Kick-off: heavy-duty pneumatic stopper cylinder, size 80 x 40 (bore x stroke)

Builders of roller and chain conveyors buy stoppers from our dealers to halt heavy pallets at work stations. They want one that stops a full pallet gently, holds it still and lets it go on command. We plan 5,000 a year. This is a middle-priced product: cost matters, but nobody forgives a stopped line.

**Pallets**
- Up to 800 kg at a conveyor friction of 0.1, or 565 kg at 0.2, arriving at 0.25 m/s. Lighter ones, about 150 kg, arrive at 0.6 m/s.
- Six stops a minute, with no more than 3,000 N on the pallet.
- A stopped pallet may be pushed back 2 mm at most.
- It must release while the conveyor still pushes, on 0.5 MPa.
- It may be raised again under a passing pallet, and must not lift it.

**Fit**
- Four M12 bolts on a 110 mm square, from above or below, with the body through a 133 mm opening and at most 135 mm deep under the flange.
- Pallet undersides run 121 to 127.5 mm above the flange's top face. Retracted, leave 10 mm clear.
- Pallets may come from any of four sides relative to the air ports.
- Two G1/4 ports in the flange edge, 24 mm apart, and a second pair underneath.
- Customers add their own 4 mm round magnetic switches and an M8 x 1 proximity switch that reports a stopped pallet.
- One fitter lifts it: 6.5 kg at most.

**Surroundings**
Workshop air to 1.0 MPa, -10 to 60 °C. Dealers must be able to set the softness, and change whatever does the damping, with the stopper still bolted down.

We have turning, milling, grinding and assembly in house. Regular suppliers cover castings, forgings, extrusions, pressings, sheet metal, mouldings, springs, heat treatment, coatings and standard parts.

## Design

**What one stop amounts to**

An 800 kg pallet at 0.25 m/s carries 25 J. The conveyor keeps pushing with 784 N, or 1,107 N for the 565 kg pallet. If the stop is a lever that leans 23° toward the pallet and is pushed upright, its rollers travel 20.7 mm. The push adds 16 J, so a stop takes 41 J and averages 2.0 kN. With half the lean the travel is 10.7 mm and the average already 3.1 kN, over the limit. I keep 23° and size the head for 3,000 N.

**A damper inside the rod**

Rubber or a plain spring would throw the pallet back, so oil absorbs the energy. A damper lying in line with the pallet would ride on the head and stick out along the conveyor. Upright inside the piston rod it uses length that the cylinder has anyway. Its body is 109.5 mm long, in a 34 mm bore that leaves the 50 mm rod walls of 8 mm.

The lever turns on a 12 mm pin, 31 mm in front of the rod's axis. Its rollers sit 54 mm above the pin, and its tail presses the plunger down 12.7 mm. Over a 20 mm chamber, 41 J gives a mean of 10 MPa. I estimate a peak of 13 MPa and 2,700 N at the rollers, against a chamber rating of 20 MPa. A 16 mm chamber would reach that rating.

The damper's piston shuts seven of eight small orifices one by one, to keep the force even; the last stays open. The dial never covers the four of 0.4 mm, so no setting locks the oil. The dial uncovers four of 0.5 mm within a quarter turn. The oil is silicone, whose viscosity changes less between cold and heat than a mineral oil's. Six stops a minute make only 4 W.

**The tail on the plunger**

The tail swings while the plunger moves straight. I tilt its contact face so that it leans 11° one way at the start and 12° the other way at the end, which keeps the side force near 1 kN at both ends. The plunger has a dome of 22 mm radius and the tail a greased trough of 23 mm, so the load lies along a line instead of at a point. At the end the heel lands on the dial, 0.8 mm before the damper's piston would bottom.

**Holding, then letting go**

The return spring pushes back with about 67 N. A sprung sheet-steel hook drops over a pin on the tail with 0.5 mm of clearance, which lets the rollers return 0.8 mm. The hook's face is square to a line through its own pivot, so the load neither opens nor jams it. In the last 13 mm of the down stroke a leg on the hook meets the flange and frees the lever. That needs no second actuator.

Lowering under load decides the return. With 1,107 N at the rollers, the rod's bush carries 4.8 kN and the piston's guide ring 3.7 kN. At a friction of 0.15 that is 1,270 N of drag. Air on the 3,063 mm² above the piston gives 1,532 N at 0.5 MPa. A return spring of that force would fight every lift, so the cylinder is double acting. A plain nose sliding on the pallet at 0.3 would add 330 N and stall it; hence rollers.

When the stop rises under a passing pallet, the lever folds forward against a torsion spring of about 0.15 N m, which at 26 mm presses up on the pallet with some 6 N. At the lowest pallet it folds 29.5° beyond its lean, and the tail stays 3 mm below the pallet.

**The side load on its way to the flange**

During a stop, 3,000 N acts 146 mm above the top of the bush. That bends the 50/34 mm rod to 45 MPa. The weakest section is the relief under the M42 thread, 39.8 mm outside and 34 inside: 3,000 N x 91 mm gives 94 MPa, before the tightening load. C45 carries that once; with the tightening, the notch and fatigue it has yet to be worked out, as has the piston's aluminium neck at 66 MPa. The bush, 50 x 40 mm, sees 13 kN or 6.5 MPa, and the 8 mm guide ring 10 kN or 16 MPa.

Lever and holder are ductile iron, because their forks, lugs and cheeks are shapes for casting and the pivot takes 5.9 kN.

**Four directions, two ports, no cables**

A 12 mm guide rod in the flange runs in a slot of the holder and stops the head from turning. Four seats, 90° apart, give the four directions. If a crooked pallet puts a whole 3,000 N stop on one roller, the guide rod sees 1,235 N at 51 mm, or 370 MPa. That is about where C45 yields, so the rod is 42CrMo4, quenched and tempered to a yield of 900 MPa. Each seat is bored 18 mm deep to take the bending, which presses on its mouth with about 120 MPa; the cover's aluminium yields at about 180 MPa. A seat of 11 mm would see about 300 MPa. The thread below only holds the rod down, and bosses that reach below the flange make room for it.

Air enters at the flange edge and runs down two passages in the tube's thick side, so nothing is piped under the bracket. The passages end in the second pair of ports, which are plugged. The piston carries a magnet for switches in the tube's grooves. A lug on the holder takes the proximity switch, which faces a raised finger on the upright lever. Valve, throttles, hoses and cables belong to the conveyor.

**Making 5,000 a year**

- The tube is extruded 6063, so passages, switch grooves and screw lobes cost no machining. The bore is honed.
- The rod cover is gravity die cast A356, because its hub is thick, and heat treated to T6; pockets lighten the flange.
- Lever and holder are sand cast with 1.2° of draft, machined where they mate or need close clearance, and zinc plated.
- Rod, pins, plunger and damper parts are turned; the rods, hinge pins, plunger and pressure tube are ground. Rod, guide rod and plunger are hard chromed.
- The hook is stamped. Bumpers and the hook's pad are moulded. The rollers are turned from acetal, since their wall is 7.5 mm.
- Bush, seals, guide ring, magnet, screws, circlips and washers are bought.

**Building and servicing**

The bottom plate goes into the tube with its O-ring, and a lip is swaged over it. The piston stands on a 27 mm hexagon key while the cover is lowered over the rod and the holder is tightened to 200 N m. This ram slides into the tube, four M12 screws close it, and the guide rod follows. Then come the filled damper, the lever and the hook.

One M4 set screw holds both the damper and its setting. The lever's hub is round and passes the dial with 0.5 mm to spare. So with the lever folded forward the damper lifts out and the stopper stays bolted down.

**Against the brief**

- Stopping 800 and 565 kg at 0.25 m/s within 3,000 N: estimated at 2,700 N, to be tested. 150 kg at 0.6 m/s brings 33 J, but drives the oil 2.4 times as fast: its pressure at each dial setting must be calculated against the 20 MPa, then tested.
- Six stops a minute: 4 W of heat, to be tested.
- Push-back: 0.8 mm at the hook, plus up to about 1 mm of play in rod, pins and rollers; that guess is too close to 2 mm to show it met. The plays must be added up with their tolerances, and tested.
- Release at 0.5 MPa: works up to a bearing friction of about 0.17, less the seals' drag; to be tested. If it stalls, the rod needs a longer guide, for which the depth leaves 14 mm.
- Raising under a pallet: met, with 3 mm at the lowest.
- Clearance when retracted: 14.5 mm, met.
- Pallet heights: met at 121 mm. At 127.5 mm the leaning rollers' centres are less than 0.1 mm above the pallet's lower edge, so a rounded edge would meet them above their centres; to be tested, once the buyer has given the edge's radius and the wedging is calculated.
- Depth 121 mm, bolts from above, ports, switches and four directions: met. For bolts from below, the flange's upper 20 mm counterbores must be widened to admit an M12 nut.
- Opening of 133 mm: not assured. The cover's drafted neck measures 132.6 mm at its root, which leaves only 0.2 mm all round, and casting tolerance can use that up; the neck must be machined or made smaller.
- Mass: 4.98 kg budgeted, up to 5.4 kg estimated; met.
- Setting and changing the damper in place: met.
- -10 to 60 °C: to be tested. Cost: not costed.
- Air to 1.0 MPa: open until the fatigue of the swaged lip, 1.2 mm thick under 5.4 kN, is worked out and tested.

One weak spot stays open. The trough is plain iron, neither hardened nor fitted with an insert, and the contact pressure of about 1,100 MPa is too much for that. It must get one or the other, and its wear needs an endurance test.

design.py (build123d, millimetres) builds the pieces and their assembly, and ends with product, the parts list, where each made piece names the folder of its shop programs. Its other words: bodies: what moves as one, the first standing still; joins: how the copies of a body hold; joints: a tree, each at 0 in the pose drawn; after: joints that move first; holds_by: the pair that keeps a setting, or hand, or load; flexible: thin and springy; stops: copies that meet at the end of a range; followers: pushed along until they touch; springs: their two ends; order: each copy with the way it comes from, and how far; show: about six seconds of the product at work; stands: false if it is held, hung or bolted down; mounted: what a wall, door or bench holds; carries: the load of its use; yearly: how many are made in a year; spec: the ratings, loads, sizes and flows of such a product; drives: what moves each axis; tools: tool points with their payload. Part 1 of 2:

FILE: design.py
"""Heavy-duty pneumatic stopper cylinder with roller lever, oil damper and lock latch.

Pieces are drawn as the stopper stands in a conveyor: Z up the rod, +Y toward the ports and the arriving pallet,
the latch on -X. 
A turned contour is a list of corners (diameter, z) or (diameter, z, chamfer), from the bottom up.
A groove is (root diameter, z of its lower flank, width)."""
from collections import Counter, namedtuple
from math import acos, asin, atan2, cos, degrees, hypot, pi, radians, sin, sqrt, tan

from build123d import *


Thread = namedtuple("Thread", "d pitch drill")
Tapping = namedtuple("Tapping", "thread depth drilled")
Groove = namedtuple("Groove", "d z width")
Clip = namedtuple("Clip", "bore outside offset lug thick")

M4, M5, M6 = Thread(4, 0.7, 3.3), Thread(5, 0.8, 4.2), Thread(6, 1, 5)
M8_FINE, M12 = Thread(8, 1, 7), Thread(12, 1.75, 10.2)
M30_FINE, M38_FINE, M42_FINE = Thread(30, 1, 29), Thread(38, 1.5, 36.5), Thread(42, 1.5, 40.5)
G_QUARTER = Thread(13.157, 1.337, 11.8)  # G1/4 to ISO 228, for the air fittings
DRILL_POINT = 140
ON_BASE = (Align.CENTER, Align.CENTER, Align.MIN)

# Main sizes
BORE, ROD_D, STROKE = 80, 50, 40
WORKING_MPA, HIGHEST_MPA = 0.5, 1.0
PALLETS = [(800, 0.1), (565, 0.2)]  # the heaviest pallet in kg, for each friction at which the conveyor slips under it
SIDE_LOAD = round(max(9.8 * kg * friction for kg, friction in PALLETS))
IMPACT_LOAD, OIL_MPA = 3000, 20  # N at the rollers while the damper stops a pallet, and the rating of its chamber
PALLET_CLEAR = 121  # the pallets' undersides run 121 to 127.5 above the flange: over the folded lever's tail, under the rollers' centres

# Tube
TUBE_L, TUBE_W, TUBE_CIRCLE = 113, 98, 132
TUBE_SUNK, LOBE_FOOT, LOBE_R = 42.5, 28, 3
RIB_W, RIB_H, RIB_FLARE, RIB_R = 26, 3, 0.7, 0.5
PORT_FACE, PORT_BOSS_W, PORT_BOSS_FLARE = 60, 50, 2.5
SWITCH_GROOVE_D, SWITCH_MOUTH, SWITCH_PITCH, SWITCH_AT = 4.3, 3.1, 48, 40.5  # for 4 mm round magnetic switches
PASSAGE_D, PASSAGE_X, PASSAGE_Y = 7, 17.5, 50
BOTTOM_PORT = Tapping(G_QUARTER, 12.5, 15)
FEED_D, FEED_SLANT, FEED_LOW_Z, FEED_HIGH_Z = 4, 45, 13, 95  # slanted drillings from the chambers to the passages
SCREW_PITCH, SCREW_L, SCREW_HOLE = 77, 40, Tapping(M12, 23, 28)
TUBE_LEAD = 1
RECESS_D, LIP_D, LIP_H, SWAGE_D, SWAGE_DEPTH = 83, 81, 2, 86.5, 0.8  # the lip is swaged over the bottom plate

# Bottom plate
PLATE_RIM_H, PLATE_H, PLATE_TOP_D, PLATE_D = 7, 11, 74, RECESS_D - 0.08
PLATE_GROOVE = Groove(79.8, 2.2, 2.7)  # for its O-ring
PLATE_OUTSIDE = [(PLATE_D, 0, 0.3), (PLATE_D, PLATE_RIM_H, 0.5), (PLATE_TOP_D, PLATE_RIM_H), (PLATE_TOP_D, PLATE_H, 0.5)]
SEAT_RING_D, SEAT_RING_W, SEAT_RING_DEPTH = 47, 6, 4  # spring seat, empty in the double-acting version

# Rod cover, from the face that lies on the tube
FLANGE_W, FLANGE_T, FLANGE_R, FLANGE_EDGE_R, FLANGE_FOOT_R, NECK_H = 138, 25, 12, 1.5, 1, 8
COVER_H = NECK_H + FLANGE_T
DIE_DRAFT, CORE_DRAFT = 1, 2
POCKET_DEPTH, POCKET_RIM, POCKET_FOOT, POCKET_END, POCKET_R, POCKET_LEDGE = 20, 3.5, 26, 43, 2, 0.5
GUIDE_BOSS_R, GUIDE_BOSS_FOOT, GUIDE_BOSS_H = 11, 0.5, 8.5  # the bosses reach below the flange, and end just clear of the joint face
EJECTOR_PITCH, EJECTOR_W, EJECTOR_H = 31, 8, 3
MOUNT_PITCH, MOUNT_D, MOUNT_BORE_D, MOUNT_BORE_DEPTH = 110, 13, 20, 6  # for four M12 bolts, from either face
SCREW_CLEAR_D, SCREW_BORE_D, SCREW_BORE_DEPTH = 13, 19, 12.5
SPIGOT_L, SPIGOT_NOSE_L, SPIGOT_NOSE_D, SPIGOT_D = 19, 5, 74, BORE - 0.08
SPIGOT_OUTSIDE = [(SPIGOT_NOSE_D, -SPIGOT_L, 0.5), (SPIGOT_NOSE_D, SPIGOT_NOSE_L - SPIGOT_L), (SPIGOT_D, SPIGOT_NOSE_L - SPIGOT_L, 1), (SPIGOT_D, 0)]
GASKET_GROOVE = Groove(76.8, -10, 2.7)
BUSH_D, BUSH_L, BUSH_TIGHT, ROD_CLEAR_D = 55, 40, 0.08, 53  # wrapped bush to ISO 3547
COVER_INSIDE = [(BUSH_D, -SPIGOT_L, 0.8), (BUSH_D, BUSH_L - SPIGOT_L), (ROD_CLEAR_D, BUSH_L - SPIGOT_L), (ROD_CLEAR_D, COVER_H)]
ROD_SEAL_GROOVE = Groove(60, 23, 7.5)
PORT_PITCH, PORT_Z, FLANGE_PORT = 24, NECK_H + FLANGE_T / 2, Tapping(G_QUARTER, 12, 18.5)
PORT_SEAT_D, PORT_SEAT_DEPTH, PORT_LEAD = 20, 1.5, 0.3  # bare spot face to ISO 16030, for a fitting's sealing ring
PORT_SEAT_Y = FLANGE_W / 2 - PORT_SEAT_DEPTH
RISER_DEPTH, RING_SEAT_D, RING_SEAT_DEPTH = 24, 12.5, 1.5

# Guide rod, from its shoulder; a deep bored seat takes the bending on the full shank, and the stud only holds it down
GUIDE_D, GUIDE_AT, GUIDE_PLAY, GUIDE_SEAT_DEPTH, GUIDE_LEAD, GUIDE_HOLE = 12, 42.5, 0.02, 18, 0.3, Tapping(M8_FINE, 28, 29.5)
GUIDE_PROUD, GUIDE_STUD_L, GUIDE_SLOT_W, GUIDE_SLOT_DEPTH, GUIDE_SLOT_TURN = 59.5, 8.5, 1.5, 2, -20
GUIDE_L, GUIDE_GROUND_D = GUIDE_SEAT_DEPTH + GUIDE_PROUD, GUIDE_D - GUIDE_PLAY
GUIDE_OUTSIDE = [(M8_FINE.d, -GUIDE_STUD_L, 0.7), (M8_FINE.d, 0), (GUIDE_GROUND_D, 0, GUIDE_LEAD), (GUIDE_GROUND_D, GUIDE_L, 0.8)]
GUIDE_RELIEF = Groove(6.6, -1.6, 1.6)

# Piston and bumpers
PISTON_D, PISTON_H, PISTON_BOSS_H, HOLLOW_D, HOLLOW_DEPTH = BORE - 0.5, 36, 15, 58, 22
PISTON_TOP = PISTON_H + PISTON_BOSS_H
SOCKET_AF, SOCKET_PILOT_D, SOCKET_DEPTH, CHIP_ROOM = 27.1, 27.5, 9, 2
SKIRT_D, SKIRT_DEPTH, COLLAR_GROOVE = 70, 4, Groove(72, 2, 2)
PISTON_OUTSIDE = [(PISTON_D, 0, 1), (PISTON_D, PISTON_H, 1), (M38_FINE.d, PISTON_H), (M38_FINE.d, PISTON_TOP, 1.2)]
PISTON_INSIDE = [(SKIRT_D, 0, 0.5), (SKIRT_D, SKIRT_DEPTH), (HOLLOW_D, SKIRT_DEPTH), (HOLLOW_D, HOLLOW_DEPTH),
                 (SOCKET_PILOT_D, HOLLOW_DEPTH), (SOCKET_PILOT_D, HOLLOW_DEPTH + SOCKET_DEPTH + CHIP_ROOM)]
WEAR_GROOVE, MAGNET_GROOVE, SEAL_GROOVE = Groove(77, 5, 8.2), Groove(68, 16.5, 6.2), Groove(66, 26.5, 5.5)
PISTON_RELIEF = Groove(35.8, PISTON_H, 3)
KEY_AF, KEY_L, KEY_DEPTH, KEY_PILOT_D, KEY_PLAY = 10, 8, 8.5, 10.2, 0.2  # hexagon that keeps the damper's pressure tube from turning
UPPER_BUMPER_D, UPPER_BUMPER_BORE, UPPER_BUMPER_T = 74, 48.8, 3
UPPER_NOTCHES, UPPER_NOTCH_W, UPPER_NOTCH_DEPTH = 8, 12, 1  # they let air onto the raised piston
LOWER_BUMPER_PROUD, AIR_NOTCHES, AIR_NOTCH_W, AIR_NOTCH_DEPTH = 2, 4, 8, 1.2  # the notches let air under the piston
BARB_D, BARB_Z = COLLAR_GROOVE.d - 0.5, LOWER_BUMPER_PROUD + COLLAR_GROOVE.z

# Piston rod
ROD_SHOULDER, ROD_L, ROD_BORE, ROD_GROUND_D, ROD_LEAD = 98, 116, 34, ROD_D - 0.08, 1.2
ROD_OUTSIDE = [(ROD_GROUND_D, 0, 0.5), (ROD_GROUND_D, ROD_SHOULDER, ROD_LEAD), (M42_FINE.d, ROD_SHOULDER), (M42_FINE.d, ROD_L, ROD_LEAD)]
ROD_RELIEF, ROD_INNER_RELIEF = Groove(39.8, ROD_SHOULDER, 3), Groove(38.4, PISTON_BOSS_H, 3)
ROD_STEP = ROD_INNER_RELIEF.z + ROD_INNER_RELIEF.width
ROD_INSIDE = [(M38_FINE.d, 0, 0.5), (M38_FINE.d, ROD_STEP), (ROD_BORE, ROD_STEP), (ROD_BORE, ROD_L, 0.5)]

# Lever holder, from its underside
SAND_DRAFT, CAST_STOCK, HOLDER_LEAD, PIN_LEAD = 1.2, 1.5, 0.5, 0.4
HOLDER_W, HOLDER_FRONT, HOLDER_BACK, DECK_H, HOLDER_PARTING = 54, 45, -44.5, 18, 14.5
TAIL_H, TAIL_STEP_Y, TAIL_LATCH_X, TAIL_FAR_X, TAIL_SHOULDER_Y = 15.5, -27, -21.5, 16, -13
PIVOT_Y, PIVOT_H, PIVOT_D, FORK_W = 31, 37, 12, 25
EAR_H, EAR_FRONT_R, EAR_BACK_R, EAR_BACK_Y, EAR_KNEE = 50, 12, 8, 20.5, (17.5, 36)
BLOCK_H, BLOCK_FRONT_Y, BLOCK_BACK_Y, BLOCK_R = 28, 9, -9, 2.5
CHIN_Y, CHIN_H, CHIN_POCKET_W, CHIN_STEPS = 30, 6, 41, [(29, 7), (33.5, 13.5)]
DIAL_ROOM_D, SET_SCREW_H, SET_SCREW_L = 43, 22, 12
LUG_W, LUG_T, LUG_X, SWITCH_H = 12, 8, -17.5, 59  # takes an M8 x 1 proximity switch
SWITCH_X = LUG_X - LUG_T / 2 - 0.5
GUIDE_FORK_W, GUIDE_FORK_Y = 12.2, -41
LEG_RELIEF_DEPTH, LEG_RELIEF_H, LEG_RELIEF_R = 0.8, 18.5, 2
LATCH_Y, LATCH_H, LATCH_HOLE = -25, 9.5, Tapping(M5, 10.5, 13)
SPRING_HOLE_D, SPRING_HOLE_Y = 2, 41.5
CAST_EDGE_R, WAIST_R, SEAM_W, SEAM_H = 0.8, 12, 1, 0.25

# Lever, upright, from its pivot; outlines are (y, z, corner radius)
LEAN = 23
ROLLER_AT, ROLLER_PIN_D, EYE_R = (5.5, 54), 10, 10
HUB_R, HUB_BLENDS, LEVER_CHIN_Z = 12, (4, 2), -4  # the round hub lets the dial pass at any fold from square to the stop
LEVER_FRONT = ROLLER_AT[0] + EYE_R
LEVER_W, LEVER_BOSS_W, LEVER_WEB_W, CHANNEL_W = 21, 24.7, 18, 10
HEEL_Z, HEEL_Y = -10.5, -40.5
CAM_ANGLE, CAM_L, CAM_R = 12, 20, 23  # the greased cam face is a trough that hugs the plunger's dome, and so spreads its force along a line
LEVER_BACK = [(-10.5, 38.5, 10), (-40.5, 9, 20), (-51, -4.5, 4), (-49.5, HEEL_Z - 1.5, 2), (HEEL_Y + 2, HEEL_Z - 1.5, 2), (-10, -0.5, 0)]
LEVER_FLARE = [(-LEVER_W / 2, -24, 30), (-12.5, -38, 20), (-12.5, -45, 6), (-8, -52, 0),
               (8, -52, 0), (16.5, -44, 6), (16.5, -37, 10), (LEVER_W / 2, -23, 20)]  # the broad tail from above: (x, y, corner radius)
LEVER_HOLLOW = [(4, 31.5, 1.5), (-11.5, 31.5, 2), (-35, 7.5, 1.5), (-34, 0, 1.5), (-27.5, 0.5, 1), (-21, 16.5, 14), (-14.5, 19.5, 1.5),
                (-11, 13, 3), (-2, 16, 3), (4, 24, 1.5)]
TARGET_AT, TARGET_L, TARGET_W = (2.5, SWITCH_H - PIVOT_H), 13, 9  # raised finger that the proximity switch sees
LEVER_FRONT_STEP = [(10, 36, 6), (9, 13, 3), (13, 4, 3), (13, -12, 2), (24, -12, 2), (24, 57, 2)]
CHANNEL_ROOF = [(-16, -2), (-6, 18), (11, 35)]
BRIDGE_TOP, NOTCH_W = 40.5, 4
LOCK_AT, LOCK_BOSS_R, LOCK_BOSS_X, LOCK_HOLE = (-40.5, -1.3), 5.5, -15, Tapping(M5, 10.5, 13)

# Pins, rollers and their clips
LEVER_PIN_L, ROLLER_PIN_L, PIN_PLAY = 60, 54.5, 0.05
LEVER_PIN_OUTSIDE = [(PIVOT_D - PIN_PLAY, -LEVER_PIN_L / 2, 0.4), (PIVOT_D - PIN_PLAY, LEVER_PIN_L / 2, 0.4)]
ROLLER_PIN_OUTSIDE = [(ROLLER_PIN_D - PIN_PLAY, -ROLLER_PIN_L / 2, 0.4), (ROLLER_PIN_D - PIN_PLAY, ROLLER_PIN_L / 2, 0.4)]
LEVER_PIN_GROOVE, ROLLER_PIN_GROOVE = Groove(11.5, 27.6, 1.1), Groove(9.6, 24.2, 1.1)  # DIN 471
LEVER_CLIP, ROLLER_CLIP = Clip(11.5, 15, 0.4, 3.3, 1), Clip(9.6, 12.6, 0.3, 3.3, 1)
LEVER_CLIP_TURN, ROLLER_CLIP_TURN = 35, 42
ROLLER_D, ROLLER_W, ROLLER_SPAN, ROLLER_EDGE_R = 25, 10, 45, 1
ROLLER_BORE = 10.1  # with play for the cold, in which acetal shrinks
ROLLER_INSIDE = [(ROLLER_BORE, 0, 0.3), (ROLLER_BORE, ROLLER_W, 0.3)]
ROLLER_WASHER = (10.5, 18, 1.6)
LOCK_AF, LOCK_HEX_L, LOCK_PIN_D, LOCK_L, LOCK_STUD_L = 8, 10.5, 5.8, 18.5, 9
LOCK_CORNERS = LOCK_AF / cos(radians(30))
LOCK_OUTSIDE = [(M5.d, -LOCK_STUD_L, 0.6), (M5.d, 0), (LOCK_CORNERS + 0.2, 0, 0.6), (LOCK_CORNERS + 0.2, LOCK_HEX_L, 0.6), (LOCK_PIN_D, LOCK_HEX_L), (LOCK_PIN_D, LOCK_L, 0.3)]
LOCK_RELIEF = Groove(3.9, -1.5, 1.5)

# Latch, hooked, from its pivot; the outline is (y, z, corner radius)
LATCH_T, LATCH_BEND_R, LATCH_BOSS_R, LATCH_EYE_D, LATCH_OPEN, LATCH_BY_HAND = 3, 1.5, 8.5, 8, 20, 13
BEND_OUT = LATCH_BEND_R + LATCH_T
THUMB_Y, THUMB_Z, THUMB_H = -1, (46, 53.5), 9
FINGER_Y, FINGER_Z, FINGER_H = BLOCK_BACK_Y - LATCH_Y - BEND_OUT, (13, 18.5), 9  # bent inward as the latch's stop
TONGUE_Y, TONGUE_Z, TONGUE_H = (31, 39), -17, 9
LATCH_BACK = [(-LATCH_BOSS_R, 0, 0), (-LATCH_BOSS_R, 11, 6), (0.5, 39, 6), (0.5, THUMB_Z[0], 1.2), (THUMB_Y, THUMB_Z[0], 0)]
LATCH_HOOK = [(THUMB_Y, THUMB_Z[1], 0), (16, THUMB_Z[1], 2), (21.5, 44, 22), (21.5, 26.6, 1.5), (8, 34.6, 1), (2.5, FINGER_Z[1], 1), (FINGER_Y, FINGER_Z[1], 0)]
LATCH_LEG = [(FINGER_Y, FINGER_Z[0], 0), (6, FINGER_Z[0], 1.5), (6, 8.5, 2), (TONGUE_Y[1], -14, 3), (TONGUE_Y[1], TONGUE_Z, 0),
             (TONGUE_Y[0], TONGUE_Z, 0), (TONGUE_Y[0], -16, 1.2), (14.5, -6.5, 6), (6.5, -6.5, 2), (0, -LATCH_BOSS_R / 2, 0)]
SPRING_NOTCH_Z, SPRING_NOTCH_R, SPRING_NOTCH_DEPTH = 15.5, 1.5, 1  # in the back edge, for the spring's hook
LATCH_SPINE = [(8, 50), (4, 37), (-2, 15), (0, 0), (35, -15)]  # middle line of hook and leg
PAD_W, PAD_T, PAD_R, PAD_CENTRE_Z, PAD_TOP_Z, PAD_PLAY = 14, 3, 8, -17.5, -16, 0.2
STAKE_SPREAD, STAKE_W, STAKE_DEPTH = 0.6, 3, 1.2  # a chisel spreads the tongue's end over the pad
SPACER_D, SPACER_L, SPACER_BORE, JOURNAL_L = 10, 6.5, 5.3, LATCH_T + 0.3
SPACER_OUTSIDE = [(SPACER_D, 0, 0.3), (SPACER_D, SPACER_L), (LATCH_EYE_D - 0.15, SPACER_L), (LATCH_EYE_D - 0.15, SPACER_L + JOURNAL_L, 0.3)]
LATCH_WASHER, LATCH_SCREW_L = (5.5, 18, 2), 20

# Torsion springs
LEVER_WIRE, LEVER_COIL_R, LEVER_COIL_PITCH, LEVER_COILS, LEVER_PRELOAD = 1.4, 8, 1.55, 4, 45
LEVER_SPRING_X, LEVER_SPRING_TIP, LEVER_HOOK_L = -3.3, (3.1, 27.5), 6
LATCH_WIRE, LATCH_COIL_R, LATCH_COIL_PITCH, LATCH_COILS, LATCH_PRELOAD = 0.8, 6, 0.95, 3, 60
LATCH_SPRING_X, LATCH_SPRING_REACH, LATCH_HOOK_L = -1.4, 14, 4

# Damper, filled with 100 cSt silicone oil. At its hardest it stops either heaviest pallet from 0.25 m/s (41 J with the conveyor's push)
# at 13 MPa and 2700 N on the rollers
DAMPER_D, DAMPER_BORE, DAMPER_L, DIAL_D, DIAL_H = ROD_BORE - 0.1, 28, 107.5, 37, 8
PLUNGER_D, CHAMBER_D, SLIP, LAND_PLAY = 12, 20, 0.06, 0.04
DAMPER_RELIEF, DAMPER_CLIP_GROOVE = Groove(30.3, 8, 2.5), Groove(29.4, 103, 1.3)  # the groove is to DIN 472
DAMPER_STEP = DAMPER_RELIEF.z + DAMPER_RELIEF.width
DAMPER_OUTSIDE = [(DAMPER_D, 0, 0.3), (DAMPER_D, DAMPER_L - DIAL_H), (DIAL_D, DAMPER_L - DIAL_H, 0.5), (DIAL_D, DAMPER_L, 0.5)]
DAMPER_INSIDE = [(M30_FINE.d, 0, 0.3), (M30_FINE.d, DAMPER_STEP), (DAMPER_BORE, DAMPER_STEP, 0.5), (DAMPER_BORE, DAMPER_L, 0.8)]
METER_RIM_H, METER_THREAD_TOP, METER_FLOOR, METER_NECK, METER_H = 2, 10, 18, 24, 60
METER_D, METER_PLAY, SLEEVE_D = 24, 0.03, 27  # the sleeve runs on the pressure tube, and shuts the orifices that it covers
DIAL_TURN, SHUTTER_Z, SHUTTER_W, SHUTTER_R = 90, 46, 14, 3  # the sleeve's window spans the dial's turn, and SHUTTER_R more at each end
STOP_PIN_L, STOP_PIN_Z, STOP_PIN_TIP, STOP_SLOT_W = 8, 2.5, 13.5, 3  # a pin in the pressure tube ends the dial's turn both ways
METER_OUTSIDE = [(DAMPER_D, 0, 0.5), (DAMPER_D, METER_RIM_H), (M30_FINE.d, METER_RIM_H), (M30_FINE.d, METER_THREAD_TOP, 0.6),
                 (DAMPER_BORE - SLIP, METER_THREAD_TOP), (DAMPER_BORE - SLIP, METER_NECK, 0.2), (SLEEVE_D, METER_NECK), (SLEEVE_D, METER_H, 0.3)]
METER_RELIEF, METER_GROOVE, METER_LEAD = Groove(28.5, METER_RIM_H, 2), Groove(24.8, 13.8, 2.7), 0.8
METER_INSIDE = [(PLUNGER_D, 0, 0.3), (PLUNGER_D, METER_FLOOR, METER_LEAD), (METER_D, METER_FLOOR), (METER_D, METER_H, 0.3)]
WRENCH_HOLE_D, WRENCH_HOLE_DEPTH, WRENCH_HOLE_AT = 3, 4, 10
PRESSURE_D, PRESSURE_L, PRESSURE_FLOOR, SPRING_POCKET_D, STEM_D = METER_D - METER_PLAY, 61.6, 5, 16.5, PLUNGER_D - SLIP
GLAND_Z = PRESSURE_L + 0.4  # the return spring holds the gland against its circlip
STEM_L = METER_FLOOR + KEY_L
PRESSURE_OUTSIDE = [(STEM_D, -STEM_L, 0.8), (STEM_D, 0), (PRESSURE_D, 0, 0.5), (PRESSURE_D, PRESSURE_L, 0.3)]
STEM_GROOVE, FILL_HOLE, OIL_WAY_D, BALL_D, FILL_SCREW_L = Groove(9.6, -9, 2), Tapping(M5, 8, 9.6), 2.5, 4, 6
WINDOW_D, WINDOW_Z = 4, 54
# Orifices are (diameter, stroke at which the piston shuts it, angle round the tube); shutting them one by one keeps its force even
FIXED_ORIFICES = [(0.4, stroke, 0) for stroke in (3.5, 8, 11.5, 13)]  # open at every setting, so the oil is never locked in
DIAL_ORIFICES = [(0.5, stroke, -35 - 20 * k) for k, stroke in enumerate((10.5, 6, 12, 9))]  # the dial uncovers them in turn
GLAND_H, GLAND_SPIGOT_L, GLAND_FOOT_D, SPONGE_GROOVE = 22.5, 3, 21.5, Groove(18, 1.5, 13.5)
GLAND_HEAD_Z = SPONGE_GROOVE.z + SPONGE_GROOVE.width
GLAND_OUTSIDE = [(CHAMBER_D - SLIP, -GLAND_SPIGOT_L, 0.5), (CHAMBER_D - SLIP, 0), (GLAND_FOOT_D, 0), (GLAND_FOOT_D, GLAND_HEAD_Z),
                 (DAMPER_BORE - SLIP, GLAND_HEAD_Z, 0.5), (DAMPER_BORE - SLIP, GLAND_H, 0.3)]
GLAND_GROOVE, SEAL_HOUSING, SEAL_WASHER = Groove(24.8, 17, 2.7), Groove(18, 18, 4.5), (15, DAMPER_BORE, 2.5)
# the plunger's whole bearing lies in the oil under its seal; a washer under the circlip shuts the seal's housing
GLAND_INSIDE = [(PLUNGER_D, -GLAND_SPIGOT_L, 0.3), (PLUNGER_D, SEAL_HOUSING.z, 0.3), (SEAL_HOUSING.d, SEAL_HOUSING.z), (SEAL_HOUSING.d, GLAND_H, 0.5)]
SPONGE_D, SPONGE_L = 27.5, 13
PLUNGER_L, PLUNGER_DOME_R, PLUNGER_EDGE_R, PLUNGER_STUD_L, PLUNGER_STROKE = 49.1, 22, 0.5, 8, 13.5
PLUNGER_OUTSIDE = [(M6.d, -PLUNGER_STUD_L, 0.7), (M6.d, 0), (PLUNGER_D - SLIP, 0), (PLUNGER_D - SLIP, PLUNGER_L)]
PLUNGER_RELIEF = Groove(4.6, -1.6, 1.6)
VALVE_NECK_D, VALVE_NECK_L, VALVE_LAND_END, VALVE_PILOT_D, VALVE_L = 15, 15, 23, 12, 27
VALVE_OUTSIDE = [(VALVE_PILOT_D, -VALVE_L, 0.5), (VALVE_PILOT_D, -VALVE_LAND_END), (CHAMBER_D - LAND_PLAY, -VALVE_LAND_END, 0.2),
                 (CHAMBER_D - LAND_PLAY, -VALVE_NECK_L, 0.2), (VALVE_NECK_D, -VALVE_NECK_L), (VALVE_NECK_D, 0, 0.3)]
VALVE_HOLE, VALVE_CROSS_Z, CAGE_D, CAGE_DEPTH = Tapping(M6, 9.6, 13.5), -12, 5, 7
DOWEL_D, DOWEL_HOLE, DOWEL_ROOM, CAGE_PIN_L, CAGE_PIN_Z = 2, 1.98, 0.5, 12, -24.8
RETURN_WIRE, RETURN_D, RETURN_COILS, RETURN_FREE = 1.5, 15.5, 7, 44
VALVE_TOP = GLAND_Z - GLAND_SPIGOT_L
ORIFICES = [(d, VALVE_TOP - VALVE_LAND_END - stroke, angle) for d, stroke, angle in FIXED_ORIFICES + DIAL_ORIFICES]
RETURN_FITTED = VALVE_TOP - VALVE_LAND_END - PRESSURE_FLOOR
CHAMBER_STEP = VALVE_TOP - VALVE_LAND_END - PLUNGER_STROKE
PRESSURE_INSIDE = [(SPRING_POCKET_D, PRESSURE_FLOOR), (SPRING_POCKET_D, CHAMBER_STEP), (CHAMBER_D, CHAMBER_STEP), (CHAMBER_D, PRESSURE_L, 0.5)]

# Heights above the tube's closed end, retracted
PISTON_Z = LIP_H + PLATE_H + LOWER_BUMPER_PROUD
ROD_Z = PISTON_Z + PISTON_H
HOLDER_Z = ROD_Z + ROD_SHOULDER
METER_Z = PISTON_Z + PISTON_TOP
PRESSURE_Z = METER_Z + METER_FLOOR
LATCH_X = TAIL_LATCH_X - SPACER_L - 0.1


# ---------------------------------------------------------------- sketches and cutters

def broken(contour, inside=False):
    """A turned contour as points (radius, z), with its chamfers cut."""
    corners = [Vector(d / 2, z) for d, z, *_ in contour]
    along_face = Vector(1 if inside else -1, 0)
    ring = [corners[0] + along_face, *corners, corners[-1] + along_face]
    points = []
    for before, corner, after, (_, _, *size) in zip(ring, ring[1:], ring[2:], contour):
        points += [corner + (other - corner).normalized() * size[0] for other in (before, after)] if size else [corner]
    return [(p.X, p.Y) for p in points]


def half_section(outside, inside=None):
    """The sketch that a turned piece is revolved from; a bore may be blind."""
    outer, inner = broken(outside), broken(inside, True) if inside else []
    low, high = outer[0][1], outer[-1][1]
    if not inner:
        inner = [(0, low), (0, high)]
    if inner[0][1] > low:
        inner = [(0, low), (0, inner[0][1]), *inner]
    if inner[-1][1] < high:
        inner = [*inner, (0, inner[-1][1]), (0, high)]
    with BuildSketch(Plane.XZ) as section:
        Polygon(*outer, *inner[::-1], align=None)
    return section.sketch


def groove_section(groove, from_d):
    """The sketch of a groove that is cut in from the diameter from_d."""
    with BuildSketch(Plane.XZ) as section:
        with Locations(((groove.d + from_d) / 4, middle(groove))):
            Rectangle(abs(from_d - groove.d) / 2, groove.width)
    return section.sketch


def middle(groove):
    return groove.z + groove.width / 2


def rounded(corners):
    """A flat outline through corners (u, v, radius)."""
    turning = sum(a[0] * b[1] - a[1] * b[0] for a, b in zip(corners, corners[1:] + corners[:1]))
    with BuildSketch() as outline:
        Polygon(*[c[:2] for c in (corners if turning > 0 else corners[::-1])], align=None)
        for u, v, radius in corners:
            if radius:
                fillet(outline.vertices().sort_by_distance((u, v, 0))[0], radius)
    return outline.sketch


def side_rims(part):
    """The edges round a casting's two sides, the faces that look along X."""
    edges = Counter(edge for face in part.faces() if abs(face.normal_at().X) > 0.5 for edge in face.edges())
    return [edge for edge, faces in edges.items() if faces == 1]


def point_length(d):
    return d / 2 / tan(radians(DRILL_POINT / 2))


def drilling(d, depth):
    """A drilled hole with its point, from z = 0 down."""
    side = [(0, 0, 0), (d / 2, 0, 0), (d / 2, 0, -depth), (0, 0, -depth - point_length(d))]
    return Solid.revolve(Face(Wire.make_polygon(side)), 360, Axis.Z)


def tapping(hole):
    """A blind tapped hole, from z = 0 down."""
    return drilling(hole.thread.drill, hole.drilled) + Solid.make_cylinder(hole.thread.d / 2, hole.depth, Plane.XY.offset(-hole.depth))


def ball_seat(d, depth):
    """How deep a ball's centre lies when it shuts the oil way at the end of a drilled hole."""
    return depth + point_length(d - OIL_WAY_D) - sqrt(BALL_D ** 2 - OIL_WAY_D ** 2) / 2


def latch_side(x, y, z):
    """A place whose z axis points out of the latch side."""
    return Location(Plane((x, y, z), x_dir=(0, 0, 1), z_dir=(-1, 0, 0)))


# ---------------------------------------------------------------- body

def body_outline():
    """Four screw lobes, three sunk faces and the port boss: common to the tube and the cover's neck."""
    half = TUBE_W / 2
    crest = LOBE_FOOT + half - TUBE_SUNK
    side = [(LOBE_FOOT, -TUBE_SUNK), (crest, -half), (half, -half), (half, -crest), (TUBE_SUNK, -LOBE_FOOT), (TUBE_SUNK, LOBE_FOOT),
            (half, crest), (half, half), (PORT_BOSS_W / 2 + PORT_BOSS_FLARE, half), (PORT_BOSS_W / 2, PORT_FACE)]
    with BuildSketch() as outline:
        Polygon(*side, *[(-x, y) for x, y in side[::-1]], align=None)
        Circle(TUBE_CIRCLE / 2, mode=Mode.INTERSECT)
        feet = [v.center() for v in outline.vertices().sort_by_distance((0, 0, 0))[:6]]
        fillet(outline.vertices().sort_by_distance((0, 0, 0))[6:], LOBE_R)
        fillet([outline.vertices().sort_by_distance(foot)[0] for foot in feet], 2 * RIB_R)
    return outline.sketch


def tube_profile(bore):
    """The extruded section."""
    outline, top = body_outline(), TUBE_SUNK + RIB_H
    rib = rounded([(TUBE_SUNK, -RIB_W / 2 - RIB_FLARE, 0), (top, -RIB_W / 2, RIB_R), (top, RIB_W / 2, RIB_R), (TUBE_SUNK, RIB_W / 2 + RIB_FLARE, 0)])
    with BuildSketch() as profile:
        add(outline)
        with PolarLocations(0, 3, start_angle=180, angular_range=270):
            add(rib)
        with PolarLocations(SWITCH_AT, 3, start_angle=180, angular_range=270):
            with GridLocations(0, SWITCH_PITCH, 1, 2):
                Circle(SWITCH_GROOVE_D / 2, mode=Mode.SUBTRACT)
                Rectangle(SWITCH_GROOVE_D, SWITCH_MOUTH, align=(Align.MIN, Align.CENTER), mode=Mode.SUBTRACT)
        Circle(bore / 2, mode=Mode.SUBTRACT)
        with Locations((-PASSAGE_X, PASSAGE_Y), (PASSAGE_X, PASSAGE_Y)):
            Circle(PASSAGE_D / 2, mode=Mode.SUBTRACT)
    return profile.sketch


def feed_holes():
    """Mouth, direction and length of the slanted drillings: the +X passage lifts, the -X passage lowers."""
    length = (hypot(PASSAGE_X, PASSAGE_Y) - BORE / 2) / cos(radians(FEED_SLANT))
    for side, z in ((1, FEED_LOW_Z), (-1, FEED_HIGH_Z)):
        outward = Vector(side * PASSAGE_X, PASSAGE_Y).normalized()
        yield outward * BORE / 2 + Vector(0, 0, z), outward * cos(radians(FEED_SLANT)) + Vector(0, 0, side * sin(radians(FEED_SLANT))), length


def make_tube(swaged=True):
    with BuildPart() as tube:
        extrude(tube_profile(BORE), TUBE_L)
        with Locations((0, 0, TUBE_L - TUBE_LEAD)):
            Cone(BORE / 2, BORE / 2 + TUBE_LEAD, TUBE_LEAD, align=ON_BASE, mode=Mode.SUBTRACT)
        Cylinder(RECESS_D / 2, LIP_H + PLATE_RIM_H, align=ON_BASE, mode=Mode.SUBTRACT)
        Cone(RECESS_D / 2 + SWAGE_DEPTH, RECESS_D / 2, SWAGE_DEPTH, align=ON_BASE, mode=Mode.SUBTRACT)
        with Locations((0, 0, TUBE_L)), GridLocations(SCREW_PITCH, SCREW_PITCH, 2, 2):
            add(tapping(SCREW_HOLE), mode=Mode.SUBTRACT)
        with Locations(Pos(0, PASSAGE_Y) * Rot(180, 0, 0)), GridLocations(2 * PASSAGE_X, 0, 2, 1):
            add(tapping(BOTTOM_PORT), mode=Mode.SUBTRACT)
        for mouth, way, length in feed_holes():
            with Locations(Plane(mouth - way * FEED_D, z_dir=-way)):
                add(drilling(FEED_D, length + FEED_D), mode=Mode.SUBTRACT)
        if swaged:
            Cylinder(SWAGE_D / 2, SWAGE_DEPTH, align=ON_BASE, mode=Mode.SUBTRACT)
            revolve(groove_section(Groove(LIP_D, SWAGE_DEPTH, LIP_H - SWAGE_DEPTH), RECESS_D))
    return tube.part


def make_bottom_plate():
    with BuildPart() as plate:
        revolve(half_section(PLATE_OUTSIDE))
        revolve(groove_section(PLATE_GROOVE, RECESS_D), mode=Mode.SUBTRACT)
        with BuildSketch(Plane.XY.offset(PLATE_H)):
            Circle((SEAT_RING_D + SEAT_RING_W) / 2)
            Circle((SEAT_RING_D - SEAT_RING_W) / 2, mode=Mode.SUBTRACT)
        extrude(amount=-SEAT_RING_DEPTH, mode=Mode.SUBTRACT)
    return plate.part


def flange_blank():
    with BuildPart() as flange:
        with BuildSketch(Plane.XY.offset(NECK_H)):
            RectangleRounded(FLANGE_W, FLANGE_W, FLANGE_R)
        extrude(amount=FLANGE_T, taper=DIE_DRAFT)
        fillet(flange.edges().group_by(Axis.Z)[-1], FLANGE_EDGE_R)
        fillet(flange.edges().group_by(Axis.Z)[0], FLANGE_FOOT_R)
    return flange.part


def pocket(corners, depth=POCKET_DEPTH, floor_r=POCKET_R / 2):
    """A cast pocket, from z = 0 up."""
    outline = rounded(corners)
    with BuildPart() as room:
        extrude(outline, depth)
        draft(room.faces().sort_by(Axis.Z)[1:-1], Plane.XY, CORE_DRAFT)
        fillet(room.edges().group_by(Axis.Z)[-1], floor_r)
    return room.part


def flange_pockets():
    """Three long pockets under the flange, each round a guide rod boss and three ejector bosses, and two small ones beside the ports."""
    rim, inner, lobe = FLANGE_W / 2 - POCKET_RIM, TUBE_SUNK + POCKET_LEDGE, TUBE_W / 2 + POCKET_LEDGE
    half = [(GUIDE_BOSS_R - 1, GUIDE_AT + GUIDE_BOSS_R, GUIDE_D / 2), (GUIDE_BOSS_R, inner, POCKET_R), (POCKET_FOOT, inner, POCKET_R), (POCKET_END, rim, POCKET_R)]
    ejectors = [(u + side * width, v, radius) for u in (EJECTOR_PITCH, 0, -EJECTOR_PITCH)
                for side, width, v, radius in ((1, EJECTOR_W / 2, rim, POCKET_R), (1, POCKET_R, rim - EJECTOR_H, POCKET_R),
                                               (-1, POCKET_R, rim - EJECTOR_H, POCKET_R), (-1, EJECTOR_W / 2, rim, POCKET_R))]
    long = pocket([*half, *ejectors, *[(-u, v, radius) for u, v, radius in half[::-1]]])
    port_wall = PORT_BOSS_W / 2 + POCKET_RIM
    small = [pocket([(side * u, v, POCKET_R) for u, v in ((port_wall, lobe), (POCKET_END - 2, lobe), (POCKET_END - 2, rim), (port_wall, rim))]) for side in (-1, 1)]
    with BuildPart() as pockets:
        with Locations((0, 0, NECK_H)):
            add(small)
            with PolarLocations(0, 3, start_angle=90, angular_range=270):
                add(long)
    return pockets.part


def cover_casting(stock=0):
    """Flange and neck as they leave the die; stock is left on the joint face."""
    flange, pockets = flange_blank(), flange_pockets()
    neck = Plane.XY.offset(NECK_H) * offset(body_outline(), NECK_H * tan(radians(CORE_DRAFT))).face()
    with BuildPart() as casting:
        add(flange)
        extrude(-neck, NECK_H + stock, taper=CORE_DRAFT)
        add(pockets, mode=Mode.SUBTRACT)
        with Locations((0, 0, GUIDE_BOSS_FOOT)), PolarLocations(GUIDE_AT, 3, start_angle=180, angular_range=270):  # on the port side the neck is wide enough
            Cone(GUIDE_BOSS_R - 0.5 - GUIDE_BOSS_H * tan(radians(CORE_DRAFT)), GUIDE_BOSS_R - 0.5, GUIDE_BOSS_H, align=ON_BASE)
    return casting.part


def make_rod_cover():
    casting = cover_casting()
    with BuildPart() as cover:
        add(casting)
        revolve(half_section(SPIGOT_OUTSIDE))
        revolve(groove_section(GASKET_GROOVE, BORE), mode=Mode.SUBTRACT)
        with BuildSketch(Plane.XZ):
            Polygon((0, COVER_H), (0, -SPIGOT_L), *broken(COVER_INSIDE, True), align=None)
        revolve(mode=Mode.SUBTRACT)
        revolve(groove_section(ROD_SEAL_GROOVE, ROD_D), mode=Mode.SUBTRACT)
        with Locations((0, 0, COVER_H)):
            with GridLocations(MOUNT_PITCH, MOUNT_PITCH, 2, 2):
                CounterBoreHole(MOUNT_D / 2, MOUNT_BORE_D / 2, MOUNT_BORE_DEPTH)
            with GridLocations(SCREW_PITCH, SCREW_PITCH, 2, 2):
                CounterBoreHole(SCREW_CLEAR_D / 2, SCREW_BORE_D / 2, SCREW_BORE_DEPTH)
            with PolarLocations(GUIDE_AT, 4):  # one guide rod seat for each way that the head can face
                CounterSinkHole(GUIDE_D / 2, GUIDE_D / 2 + GUIDE_LEAD, GUIDE_SEAT_DEPTH, counter_sink_angle=90)
                add(tapping(GUIDE_HOLE), mode=Mode.SUBTRACT)
        with Locations((0, 0, NECK_H)), GridLocations(MOUNT_PITCH, MOUNT_PITCH, 2, 2):
            Cylinder(MOUNT_BORE_D / 2, MOUNT_BORE_DEPTH, align=ON_BASE, mode=Mode.SUBTRACT)
        with Locations(Pos(0, PASSAGE_Y) * Rot(180, 0, 0)), GridLocations(2 * PASSAGE_X, 0, 2, 1):
            Hole(RING_SEAT_D / 2, RING_SEAT_DEPTH)
            add(drilling(PASSAGE_D, RISER_DEPTH), mode=Mode.SUBTRACT)
        with Locations(Pos(0, PORT_SEAT_Y, PORT_Z) * Rot(-90, 0, 0)), GridLocations(PORT_PITCH, 0, 2, 1):
            Cylinder(PORT_SEAT_D / 2, PORT_SEAT_DEPTH, align=ON_BASE, mode=Mode.SUBTRACT)
            Cone(G_QUARTER.d / 2, G_QUARTER.d / 2 + PORT_LEAD, PORT_LEAD, align=(Align.CENTER, Align.CENTER, Align.MAX), mode=Mode.SUBTRACT)
            add(tapping(FLANGE_PORT), mode=Mode.SUBTRACT)
    return cover.part


def make_guide_rod():
    with BuildPart() as rod:
        revolve(half_section(GUIDE_OUTSIDE))
        revolve(groove_section(GUIDE_RELIEF, GUIDE_D), mode=Mode.SUBTRACT)
        with Locations((0, 0, GUIDE_L - GUIDE_SLOT_DEPTH)):
            Box(GUIDE_SLOT_W, GUIDE_D, GUIDE_SLOT_DEPTH, align=ON_BASE, mode=Mode.SUBTRACT)
    return rod.part


# ---------------------------------------------------------------- piston and rod

def make_piston():
    with BuildPart() as piston:
        revolve(half_section(PISTON_OUTSIDE, PISTON_INSIDE))
        for groove in (WEAR_GROOVE, MAGNET_GROOVE, SEAL_GROOVE, PISTON_RELIEF):
            revolve(groove_section(groove, BORE), mode=Mode.SUBTRACT)
        revolve(groove_section(COLLAR_GROOVE, HOLLOW_D), mode=Mode.SUBTRACT)
        with BuildSketch(Plane.XY.offset(HOLLOW_DEPTH)):  # for the 27 mm hexagon key that holds the ram while rod and holder are tightened
            RegularPolygon(SOCKET_AF / 2, 6, major_radius=False)
        extrude(amount=SOCKET_DEPTH, mode=Mode.SUBTRACT)
        with Locations((0, 0, PISTON_TOP)):
            add(drilling(KEY_PILOT_D, KEY_DEPTH + CHIP_ROOM), mode=Mode.SUBTRACT)
        with BuildSketch(Plane.XY.offset(PISTON_TOP)):
            RegularPolygon(KEY_AF / 2, 6, major_radius=False)
        extrude(amount=-KEY_DEPTH, mode=Mode.SUBTRACT)
    return piston.part


def make_piston_rod():
    with BuildPart() as rod:
        revolve(half_section(ROD_OUTSIDE, ROD_INSIDE))
        revolve(groove_section(ROD_RELIEF, ROD_D), mode=Mode.SUBTRACT)
        revolve(groove_section(ROD_INNER_RELIEF, ROD_BORE), mode=Mode.SUBTRACT)
    return rod.part


def make_ring(bore, outside, height):
    with BuildPart() as ring:
        with BuildSketch():
            Circle(outside / 2)
            Circle(bore / 2, mode=Mode.SUBTRACT)
        extrude(amount=height)
    return ring.part


def make_upper_bumper():
    ring = make_ring(UPPER_BUMPER_BORE, UPPER_BUMPER_D, UPPER_BUMPER_T)
    with BuildPart() as bumper:
        add(ring)
        with BuildSketch(Plane.XY.offset(UPPER_BUMPER_T)):
            with PolarLocations((UPPER_BUMPER_D + UPPER_BUMPER_BORE) / 4, UPPER_NOTCHES, start_angle=180 / UPPER_NOTCHES):
                Rectangle(UPPER_BUMPER_D - UPPER_BUMPER_BORE, UPPER_NOTCH_W)
        extrude(amount=-UPPER_NOTCH_DEPTH, mode=Mode.SUBTRACT)
    return bumper.part


def make_lower_bumper():
    top = LOWER_BUMPER_PROUD + SKIRT_DEPTH
    with BuildPart() as bumper:
        revolve(half_section([(SKIRT_D, 0, 0.5), (SKIRT_D, BARB_Z), (BARB_D, BARB_Z), (BARB_D, top, 0.7)], [(HOLLOW_D, 0), (HOLLOW_D, top)]))
        with PolarLocations((SKIRT_D + HOLLOW_D) / 4, AIR_NOTCHES):
            Box(SKIRT_D - HOLLOW_D, AIR_NOTCH_W, AIR_NOTCH_DEPTH, align=ON_BASE, mode=Mode.SUBTRACT)
    return bumper.part


# ---------------------------------------------------------------- head

def holder_plan():
    """What trims the holder behind the rod, at its parting line: a round waist, and the tail for the guide rod."""
    half, front, latch_face = HOLDER_W / 2 + 0.3, HOLDER_FRONT + 2, TAIL_LATCH_X - CAST_STOCK
    waist = (TAIL_FAR_X, -sqrt(half ** 2 - TAIL_FAR_X ** 2))
    with BuildSketch(Plane.XY.offset(HOLDER_PARTING)) as plan:
        with BuildLine():
            Polyline((half, 0), (half, front), (-half, front), (-half, TAIL_SHOULDER_Y - 0.5), (latch_face, TAIL_SHOULDER_Y - 2),
                     (latch_face, HOLDER_BACK), (TAIL_FAR_X, HOLDER_BACK), waist)
            RadiusArc(waist, (half, 0), -half)
        make_face()
        fillet(plan.vertices().group_by(Axis.Y)[0], CAST_EDGE_R)
        fillet(plan.vertices().sort_by_distance((*waist, 0))[0], WAIST_R)
    return plan.sketch.face()


def drafted(size, z):
    """A size of the holder at the height z: it draws in above and below the parting line."""
    return size - abs(z - HOLDER_PARTING) * tan(radians(SAND_DRAFT))


def switch_lug():
    root, top, flare = EAR_H - 6, SWITCH_H + LUG_W / 2, 0.4
    outline = rounded([(PIVOT_Y - LUG_W / 2 - flare, root, 0), (PIVOT_Y + LUG_W / 2 + flare, root, 0),
                       (PIVOT_Y + LUG_W / 2, top, LUG_W / 2 - 0.3), (PIVOT_Y - LUG_W / 2, top, LUG_W / 2 - 0.3)])
    with BuildPart() as lug:
        extrude(Plane.YZ.offset(LUG_X) * outline, LUG_T, both=True)
        with BuildSketch(Plane.XY.offset(root)), Locations((LUG_X, PIVOT_Y)):
            Rectangle(LUG_T + 2 * flare, 2 * LUG_W)
        extrude(amount=top - root + 1, taper=SAND_DRAFT, mode=Mode.INTERSECT)
        fillet([edge for edge in lug.edges() if edge.center().Z > root + 1 and abs(edge.center().X - LUG_X) > 1], CAST_EDGE_R / 2)
    return lug.part


def holder_casting(stock=0):
    """The holder's cast outside, before fork and bores are cut; stock is left underneath."""
    plan, lug, chin, back = holder_plan(), switch_lug(), CHIN_H / (HOLDER_FRONT - CHIN_Y), HOLDER_BACK - 4
    low = -CAST_STOCK - 2
    side = rounded([(back, low, 2), (CHIN_Y + low / chin, low, 2), (drafted(HOLDER_FRONT, CHIN_H), CHIN_H, 2), (HOLDER_FRONT, HOLDER_PARTING, 10),
                    (drafted(HOLDER_FRONT, EAR_H), EAR_H, EAR_FRONT_R), (EAR_BACK_Y, EAR_H, EAR_BACK_R), (*EAR_KNEE, 2), (BLOCK_FRONT_Y, BLOCK_H, 2),
                    (BLOCK_BACK_Y - 0.6, BLOCK_H, BLOCK_R), (BLOCK_BACK_Y - 1, DECK_H, 2), (TAIL_STEP_Y, DECK_H, 2),
                    (TAIL_STEP_Y + TAIL_H - DECK_H, TAIL_H, 2), (back, TAIL_H, 2)])
    cheek = [(drafted(HOLDER_W / 2, z), z, radius) for z, radius in ((low - 1, 0), (HOLDER_PARTING, 20), (EAR_H + 1, 0))]
    front = rounded([*cheek, *[(-x, z, radius) for x, z, radius in cheek[::-1]]])
    wall, beyond = CHIN_POCKET_W / 2, HOLDER_FRONT + 10
    steps = [Pos(Z=-CAST_STOCK) * pocket([(-wall, y, 3), (wall, y, 3), (wall, beyond, 3), (-wall, beyond, 3)], height + CAST_STOCK, 2) for y, height in CHIN_STEPS]
    with BuildPart() as trim:
        extrude(plan, EAR_H - HOLDER_PARTING + 1, taper=SAND_DRAFT)
        extrude(-plan, HOLDER_PARTING + stock, taper=SAND_DRAFT)
    with BuildPart() as casting:
        extrude(Plane.YZ * side, HOLDER_W, both=True)
        extrude(Plane.XZ * front, HOLDER_W, both=True, mode=Mode.INTERSECT)
        fillet(side_rims(casting.part), CAST_EDGE_R)
        add(trim.part, mode=Mode.INTERSECT)
        add(lug)
        with BuildSketch(Plane.XZ), Locations((0, HOLDER_PARTING)), PolarLocations(HOLDER_W / 2, 2):  # the parting's seam along both cheeks
            Polygon((-SEAM_H, -SEAM_W), (SEAM_H, 0), (-SEAM_H, SEAM_W), align=None)
        extrude(amount=CAST_EDGE_R - HOLDER_FRONT + 0.2)
        add(steps, mode=Mode.SUBTRACT)
    return casting.part


def make_lever_holder():
    casting, half = holder_casting(), HOLDER_W / 2
    with BuildPart() as holder:
        add(casting)
        Cylinder(M42_FINE.d / 2, DECK_H, align=ON_BASE, mode=Mode.SUBTRACT)
        Cone(M42_FINE.d / 2 + HOLDER_LEAD, M42_FINE.d / 2, HOLDER_LEAD, align=ON_BASE, mode=Mode.SUBTRACT)
        with BuildSketch(Plane.XY.offset(DECK_H)):  # room for the dial, the fork, and the latch's stop face
            Circle(DIAL_ROOM_D / 2)
            Rectangle(FORK_W, HOLDER_W, align=(Align.CENTER, Align.MIN))
            with Locations((0, BLOCK_BACK_Y)):
                Rectangle(2 * HOLDER_W, half, align=(Align.CENTER, Align.MAX))
        extrude(amount=EAR_H, mode=Mode.SUBTRACT)
        with BuildSketch(), Locations((0, GUIDE_FORK_Y)):
            Circle(GUIDE_FORK_W / 2)
            Rectangle(GUIDE_FORK_W, GUIDE_FORK_W, align=(Align.CENTER, Align.MAX))
        extrude(amount=DECK_H, mode=Mode.SUBTRACT)
        with BuildSketch(Plane.YZ.offset(LEG_RELIEF_DEPTH - half)), Locations((BLOCK_FRONT_Y, LEG_RELIEF_H)):
            RectangleRounded(HOLDER_W, half, LEG_RELIEF_R, align=(Align.MAX, Align.MAX))
        extrude(amount=-half, mode=Mode.SUBTRACT)
        with BuildSketch(Plane.YZ.offset(TAIL_LATCH_X)), Locations((TAIL_SHOULDER_Y, LATCH_H)):
            Rectangle(HOLDER_W, half, align=(Align.MAX, Align.CENTER))
        extrude(amount=-half, mode=Mode.SUBTRACT)
        with Locations((-LEVER_SPRING_X, SPRING_HOLE_Y, DECK_H)):
            Hole(SPRING_HOLE_D / 2)
        with Locations(latch_side(-half, PIVOT_Y, PIVOT_H)):
            CounterSinkHole(PIVOT_D / 2, PIVOT_D / 2 + 2 * PIN_LEAD, counter_sink_angle=90)
        with Locations(latch_side(SWITCH_X, PIVOT_Y, SWITCH_H)):
            CounterSinkHole(M8_FINE.d / 2, M8_FINE.d / 2 + 2 * PIN_LEAD, half, counter_sink_angle=90)
        with Locations(latch_side(-half, 0, SET_SCREW_H)):
            Hole(M4.d / 2, half)
        with Locations(latch_side(TAIL_LATCH_X, LATCH_Y, LATCH_H)):
            add(tapping(LATCH_HOLE), mode=Mode.SUBTRACT)
    return holder.part


def lever_outline():
    top = ROLLER_AT[1] + EYE_R
    arms = rounded([(0, LEVER_CHIN_Z, 0), (LEVER_FRONT, LEVER_CHIN_Z, 2), (LEVER_FRONT, top, EYE_R - 0.3), (-1.5, top, EYE_R - 0.3), *LEVER_BACK])
    with BuildSketch() as outline:
        add(arms)
        Circle(HUB_R)
        for y, radius in zip((-HUB_R, HUB_R), HUB_BLENDS):
            fillet(outline.vertices().sort_by_distance((y, LEVER_CHIN_Z, 0))[0], radius)
    return outline.sketch

def lever_casting(stock=0):
    """The lever's cast outside; stock is left on the bosses and the finger. The proximity switch faces the finger when the lever is upright,
    the hollow, over 3 mm further off, when it leans, and the low cheek when it is folded."""
    outline, hollows = lever_outline().face(), [rounded(corners).face() for corners in (LEVER_HOLLOW, LEVER_FRONT_STEP)]
    plan = rounded([(-LEVER_W / 2, 2 * LEVER_FRONT, 0), *LEVER_FLARE, (LEVER_W / 2, 2 * LEVER_FRONT, 0)])
    reach = max(corner[0] for corner in LEVER_FLARE) + 0.5
    with BuildPart() as reliefs:
        extrude([-(Plane.YZ.offset(reach) * hollow) for hollow in hollows], reach - LEVER_WEB_W / 2, taper=CORE_DRAFT)
        fillet(reliefs.edges().group_by(Axis.X)[0], CAST_EDGE_R)
        mirror(about=Plane.YZ)
    with BuildPart() as casting:
        extrude(Plane.YZ * outline, reach, taper=SAND_DRAFT)
        mirror(about=Plane.YZ)
        extrude(plan, 2 * ROLLER_AT[1], both=True, mode=Mode.INTERSECT)
        fillet(side_rims(casting.part), CAST_EDGE_R)
        add(reliefs.part, mode=Mode.SUBTRACT)
        for side in (-1, 1):
            for (y, z), radius in (((0, 0), HUB_R - 1.3), (ROLLER_AT, EYE_R - 1.3)):
                with BuildSketch(Plane((side * LEVER_WEB_W / 2, y, z), z_dir=(side, 0, 0))):
                    Circle(radius)
                extrude(amount=(LEVER_BOSS_W - LEVER_WEB_W) / 2 + stock, taper=CORE_DRAFT)
        with BuildSketch(Plane(latch_side(-LEVER_WEB_W / 2, *LOCK_AT))):
            Circle(LOCK_BOSS_R)
        extrude(amount=-LOCK_BOSS_X - LEVER_WEB_W / 2 + stock, taper=CORE_DRAFT)
        with BuildSketch(Plane((-LEVER_WEB_W / 2, *TARGET_AT), x_dir=(0, 1, 0), z_dir=(-1, 0, 0))):
            SlotOverall(TARGET_L, TARGET_W)
        extrude(amount=(LEVER_BOSS_W - LEVER_WEB_W) / 2 + stock, taper=CORE_DRAFT)
    return casting.part


def lever_channel(beyond=3):
    """The room between the cheeks: for the spring under the bridge, and round the roller pin above it."""
    (back, _), _, (front, _) = CHANNEL_ROOF
    low, high, out = -HUB_R - beyond, ROLLER_AT[1] + EYE_R + beyond, LEVER_FRONT + beyond
    with BuildSketch(Plane.YZ) as channel:
        with BuildLine():
            ThreePointArc(*CHANNEL_ROOF)
            Polyline(CHANNEL_ROOF[-1], (front, BRIDGE_TOP), (back, BRIDGE_TOP), (back, high), (out, high), (out, low), (back, low), CHANNEL_ROOF[0])
        make_face()
        fillet(channel.vertices().filter_by_position(Axis.X, front - 0.1, front + 0.1), 2)
    with BuildPart() as room:
        extrude(channel.sketch, CHANNEL_W / 2, taper=CORE_DRAFT)
        with BuildSketch(Plane.XY.offset(BRIDGE_TOP - 1)):  # between the roller eyes it narrows toward the back
            Polygon((NOTCH_W / 2, back), (CHANNEL_W / 2, back), (CHANNEL_W / 2, ROLLER_AT[0]), align=None)
        extrude(amount=high, mode=Mode.SUBTRACT)
        mirror(about=Plane.YZ)
    return room.part


def cam_plane():
    """Across the trough under the lever's tail, at the heel: the origin lies on the trough's axis, z runs toward the hub, and y away from the metal."""
    along = Vector(0, 1, 0).rotate(Axis.X, CAM_ANGLE)
    away = along.rotate(Axis.X, -90)
    dome = Vector(0, -PIVOT_Y, PRESSURE_Z + VALVE_TOP + PLUNGER_L - PLUNGER_DOME_R - HOLDER_Z - PIVOT_H).rotate(Axis.X, LEAN)
    touch = dome - away * (PLUNGER_DOME_R + 0.02)
    return Plane(touch + along * (HEEL_Y - touch.Y) / along.Y + away * CAM_R, x_dir=(1, 0, 0), z_dir=along)


def make_lever():
    casting, channel = lever_casting(), lever_channel()
    with BuildPart() as lever:
        add(casting)
        add(channel, mode=Mode.SUBTRACT)
        with BuildSketch(Plane.XY.offset(HEEL_Z)), Locations((0, HEEL_Y)):  # the heel that lands on the dial
            Rectangle(HOLDER_W, 2 * CAM_L)
        extrude(amount=-HUB_R, mode=Mode.SUBTRACT)
        with BuildSketch(cam_plane()):
            Circle(CAM_R)
        extrude(amount=CAM_L, mode=Mode.SUBTRACT)
        for centre, d in (((0, 0), PIVOT_D), (ROLLER_AT, ROLLER_PIN_D)):
            with Locations(latch_side(-LEVER_BOSS_W / 2, *centre)):
                CounterSinkHole(d / 2, d / 2 + PIN_LEAD, counter_sink_angle=90)
        with Locations(latch_side(LOCK_BOSS_X, *LOCK_AT)):
            add(tapping(LOCK_HOLE), mode=Mode.SUBTRACT)
    return lever.part


def both_ends(groove):
    return groove, groove._replace(z=-groove.z - groove.width)


def grooved_pin(outside, groove):
    with BuildPart() as pin:
        revolve(half_section(outside))
        for end in both_ends(groove):
            revolve(groove_section(end, groove.d + 2), mode=Mode.SUBTRACT)
    return pin.part


def make_lever_pin():
    return grooved_pin(LEVER_PIN_OUTSIDE, LEVER_PIN_GROOVE)


def make_roller_pin():
    return grooved_pin(ROLLER_PIN_OUTSIDE, ROLLER_PIN_GROOVE)


def make_roller():
    with BuildPart() as roller:
        revolve(half_section([(ROLLER_D, 0), (ROLLER_D, ROLLER_W)], ROLLER_INSIDE))
        fillet(roller.edges().filter_by(GeomType.CIRCLE).group_by(SortBy.RADIUS)[-1], ROLLER_EDGE_R)
    return roller.part


def make_lock_pin():
    with BuildPart() as pin:
        with BuildSketch():
            RegularPolygon(LOCK_AF / 2, 6, major_radius=False)
        extrude(amount=LOCK_L, both=True)
        revolve(half_section(LOCK_OUTSIDE), mode=Mode.INTERSECT)
        revolve(groove_section(LOCK_RELIEF, LOCK_AF), mode=Mode.SUBTRACT)
    return pin.part


def spring_notch():
    """The root of the notch in the latch's back edge, and the way into the metal there."""
    low, high = (Vector(corner[:2]) for corner in LATCH_BACK[1:3])
    inward = (high - low).normalized().rotate(Axis.Z, -90)
    return low + (high - low) * (SPRING_NOTCH_Z - low.Y) / (high.Y - low.Y) + inward * SPRING_NOTCH_DEPTH, inward


def latch_outline():
    """The latch's flat middle, up to where its three tabs begin to bend."""
    arms, (root, inward) = rounded(LATCH_BACK + LATCH_HOOK + LATCH_LEG), spring_notch()
    with BuildSketch() as outline:
        add(arms)
        Circle(LATCH_BOSS_R)
        Circle(LATCH_EYE_D / 2, mode=Mode.SUBTRACT)
        with Locations(root - inward * SPRING_NOTCH_R):
            Circle(SPRING_NOTCH_R, mode=Mode.SUBTRACT)
    return outline.sketch


def latch_tabs():
    """Thumb tab, stop finger and pad tongue: middle of the root, the way out, width, height, and 1 if bent outward."""
    return [(Vector(THUMB_Y, sum(THUMB_Z) / 2), Vector(-1, 0), THUMB_Z[1] - THUMB_Z[0], THUMB_H, 1),
            (Vector(FINGER_Y, sum(FINGER_Z) / 2), Vector(1, 0), FINGER_Z[1] - FINGER_Z[0], FINGER_H, -1),
            (Vector(sum(TONGUE_Y) / 2, TONGUE_Z), Vector(0, -1), TONGUE_Y[1] - TONGUE_Y[0], TONGUE_H, 1)]
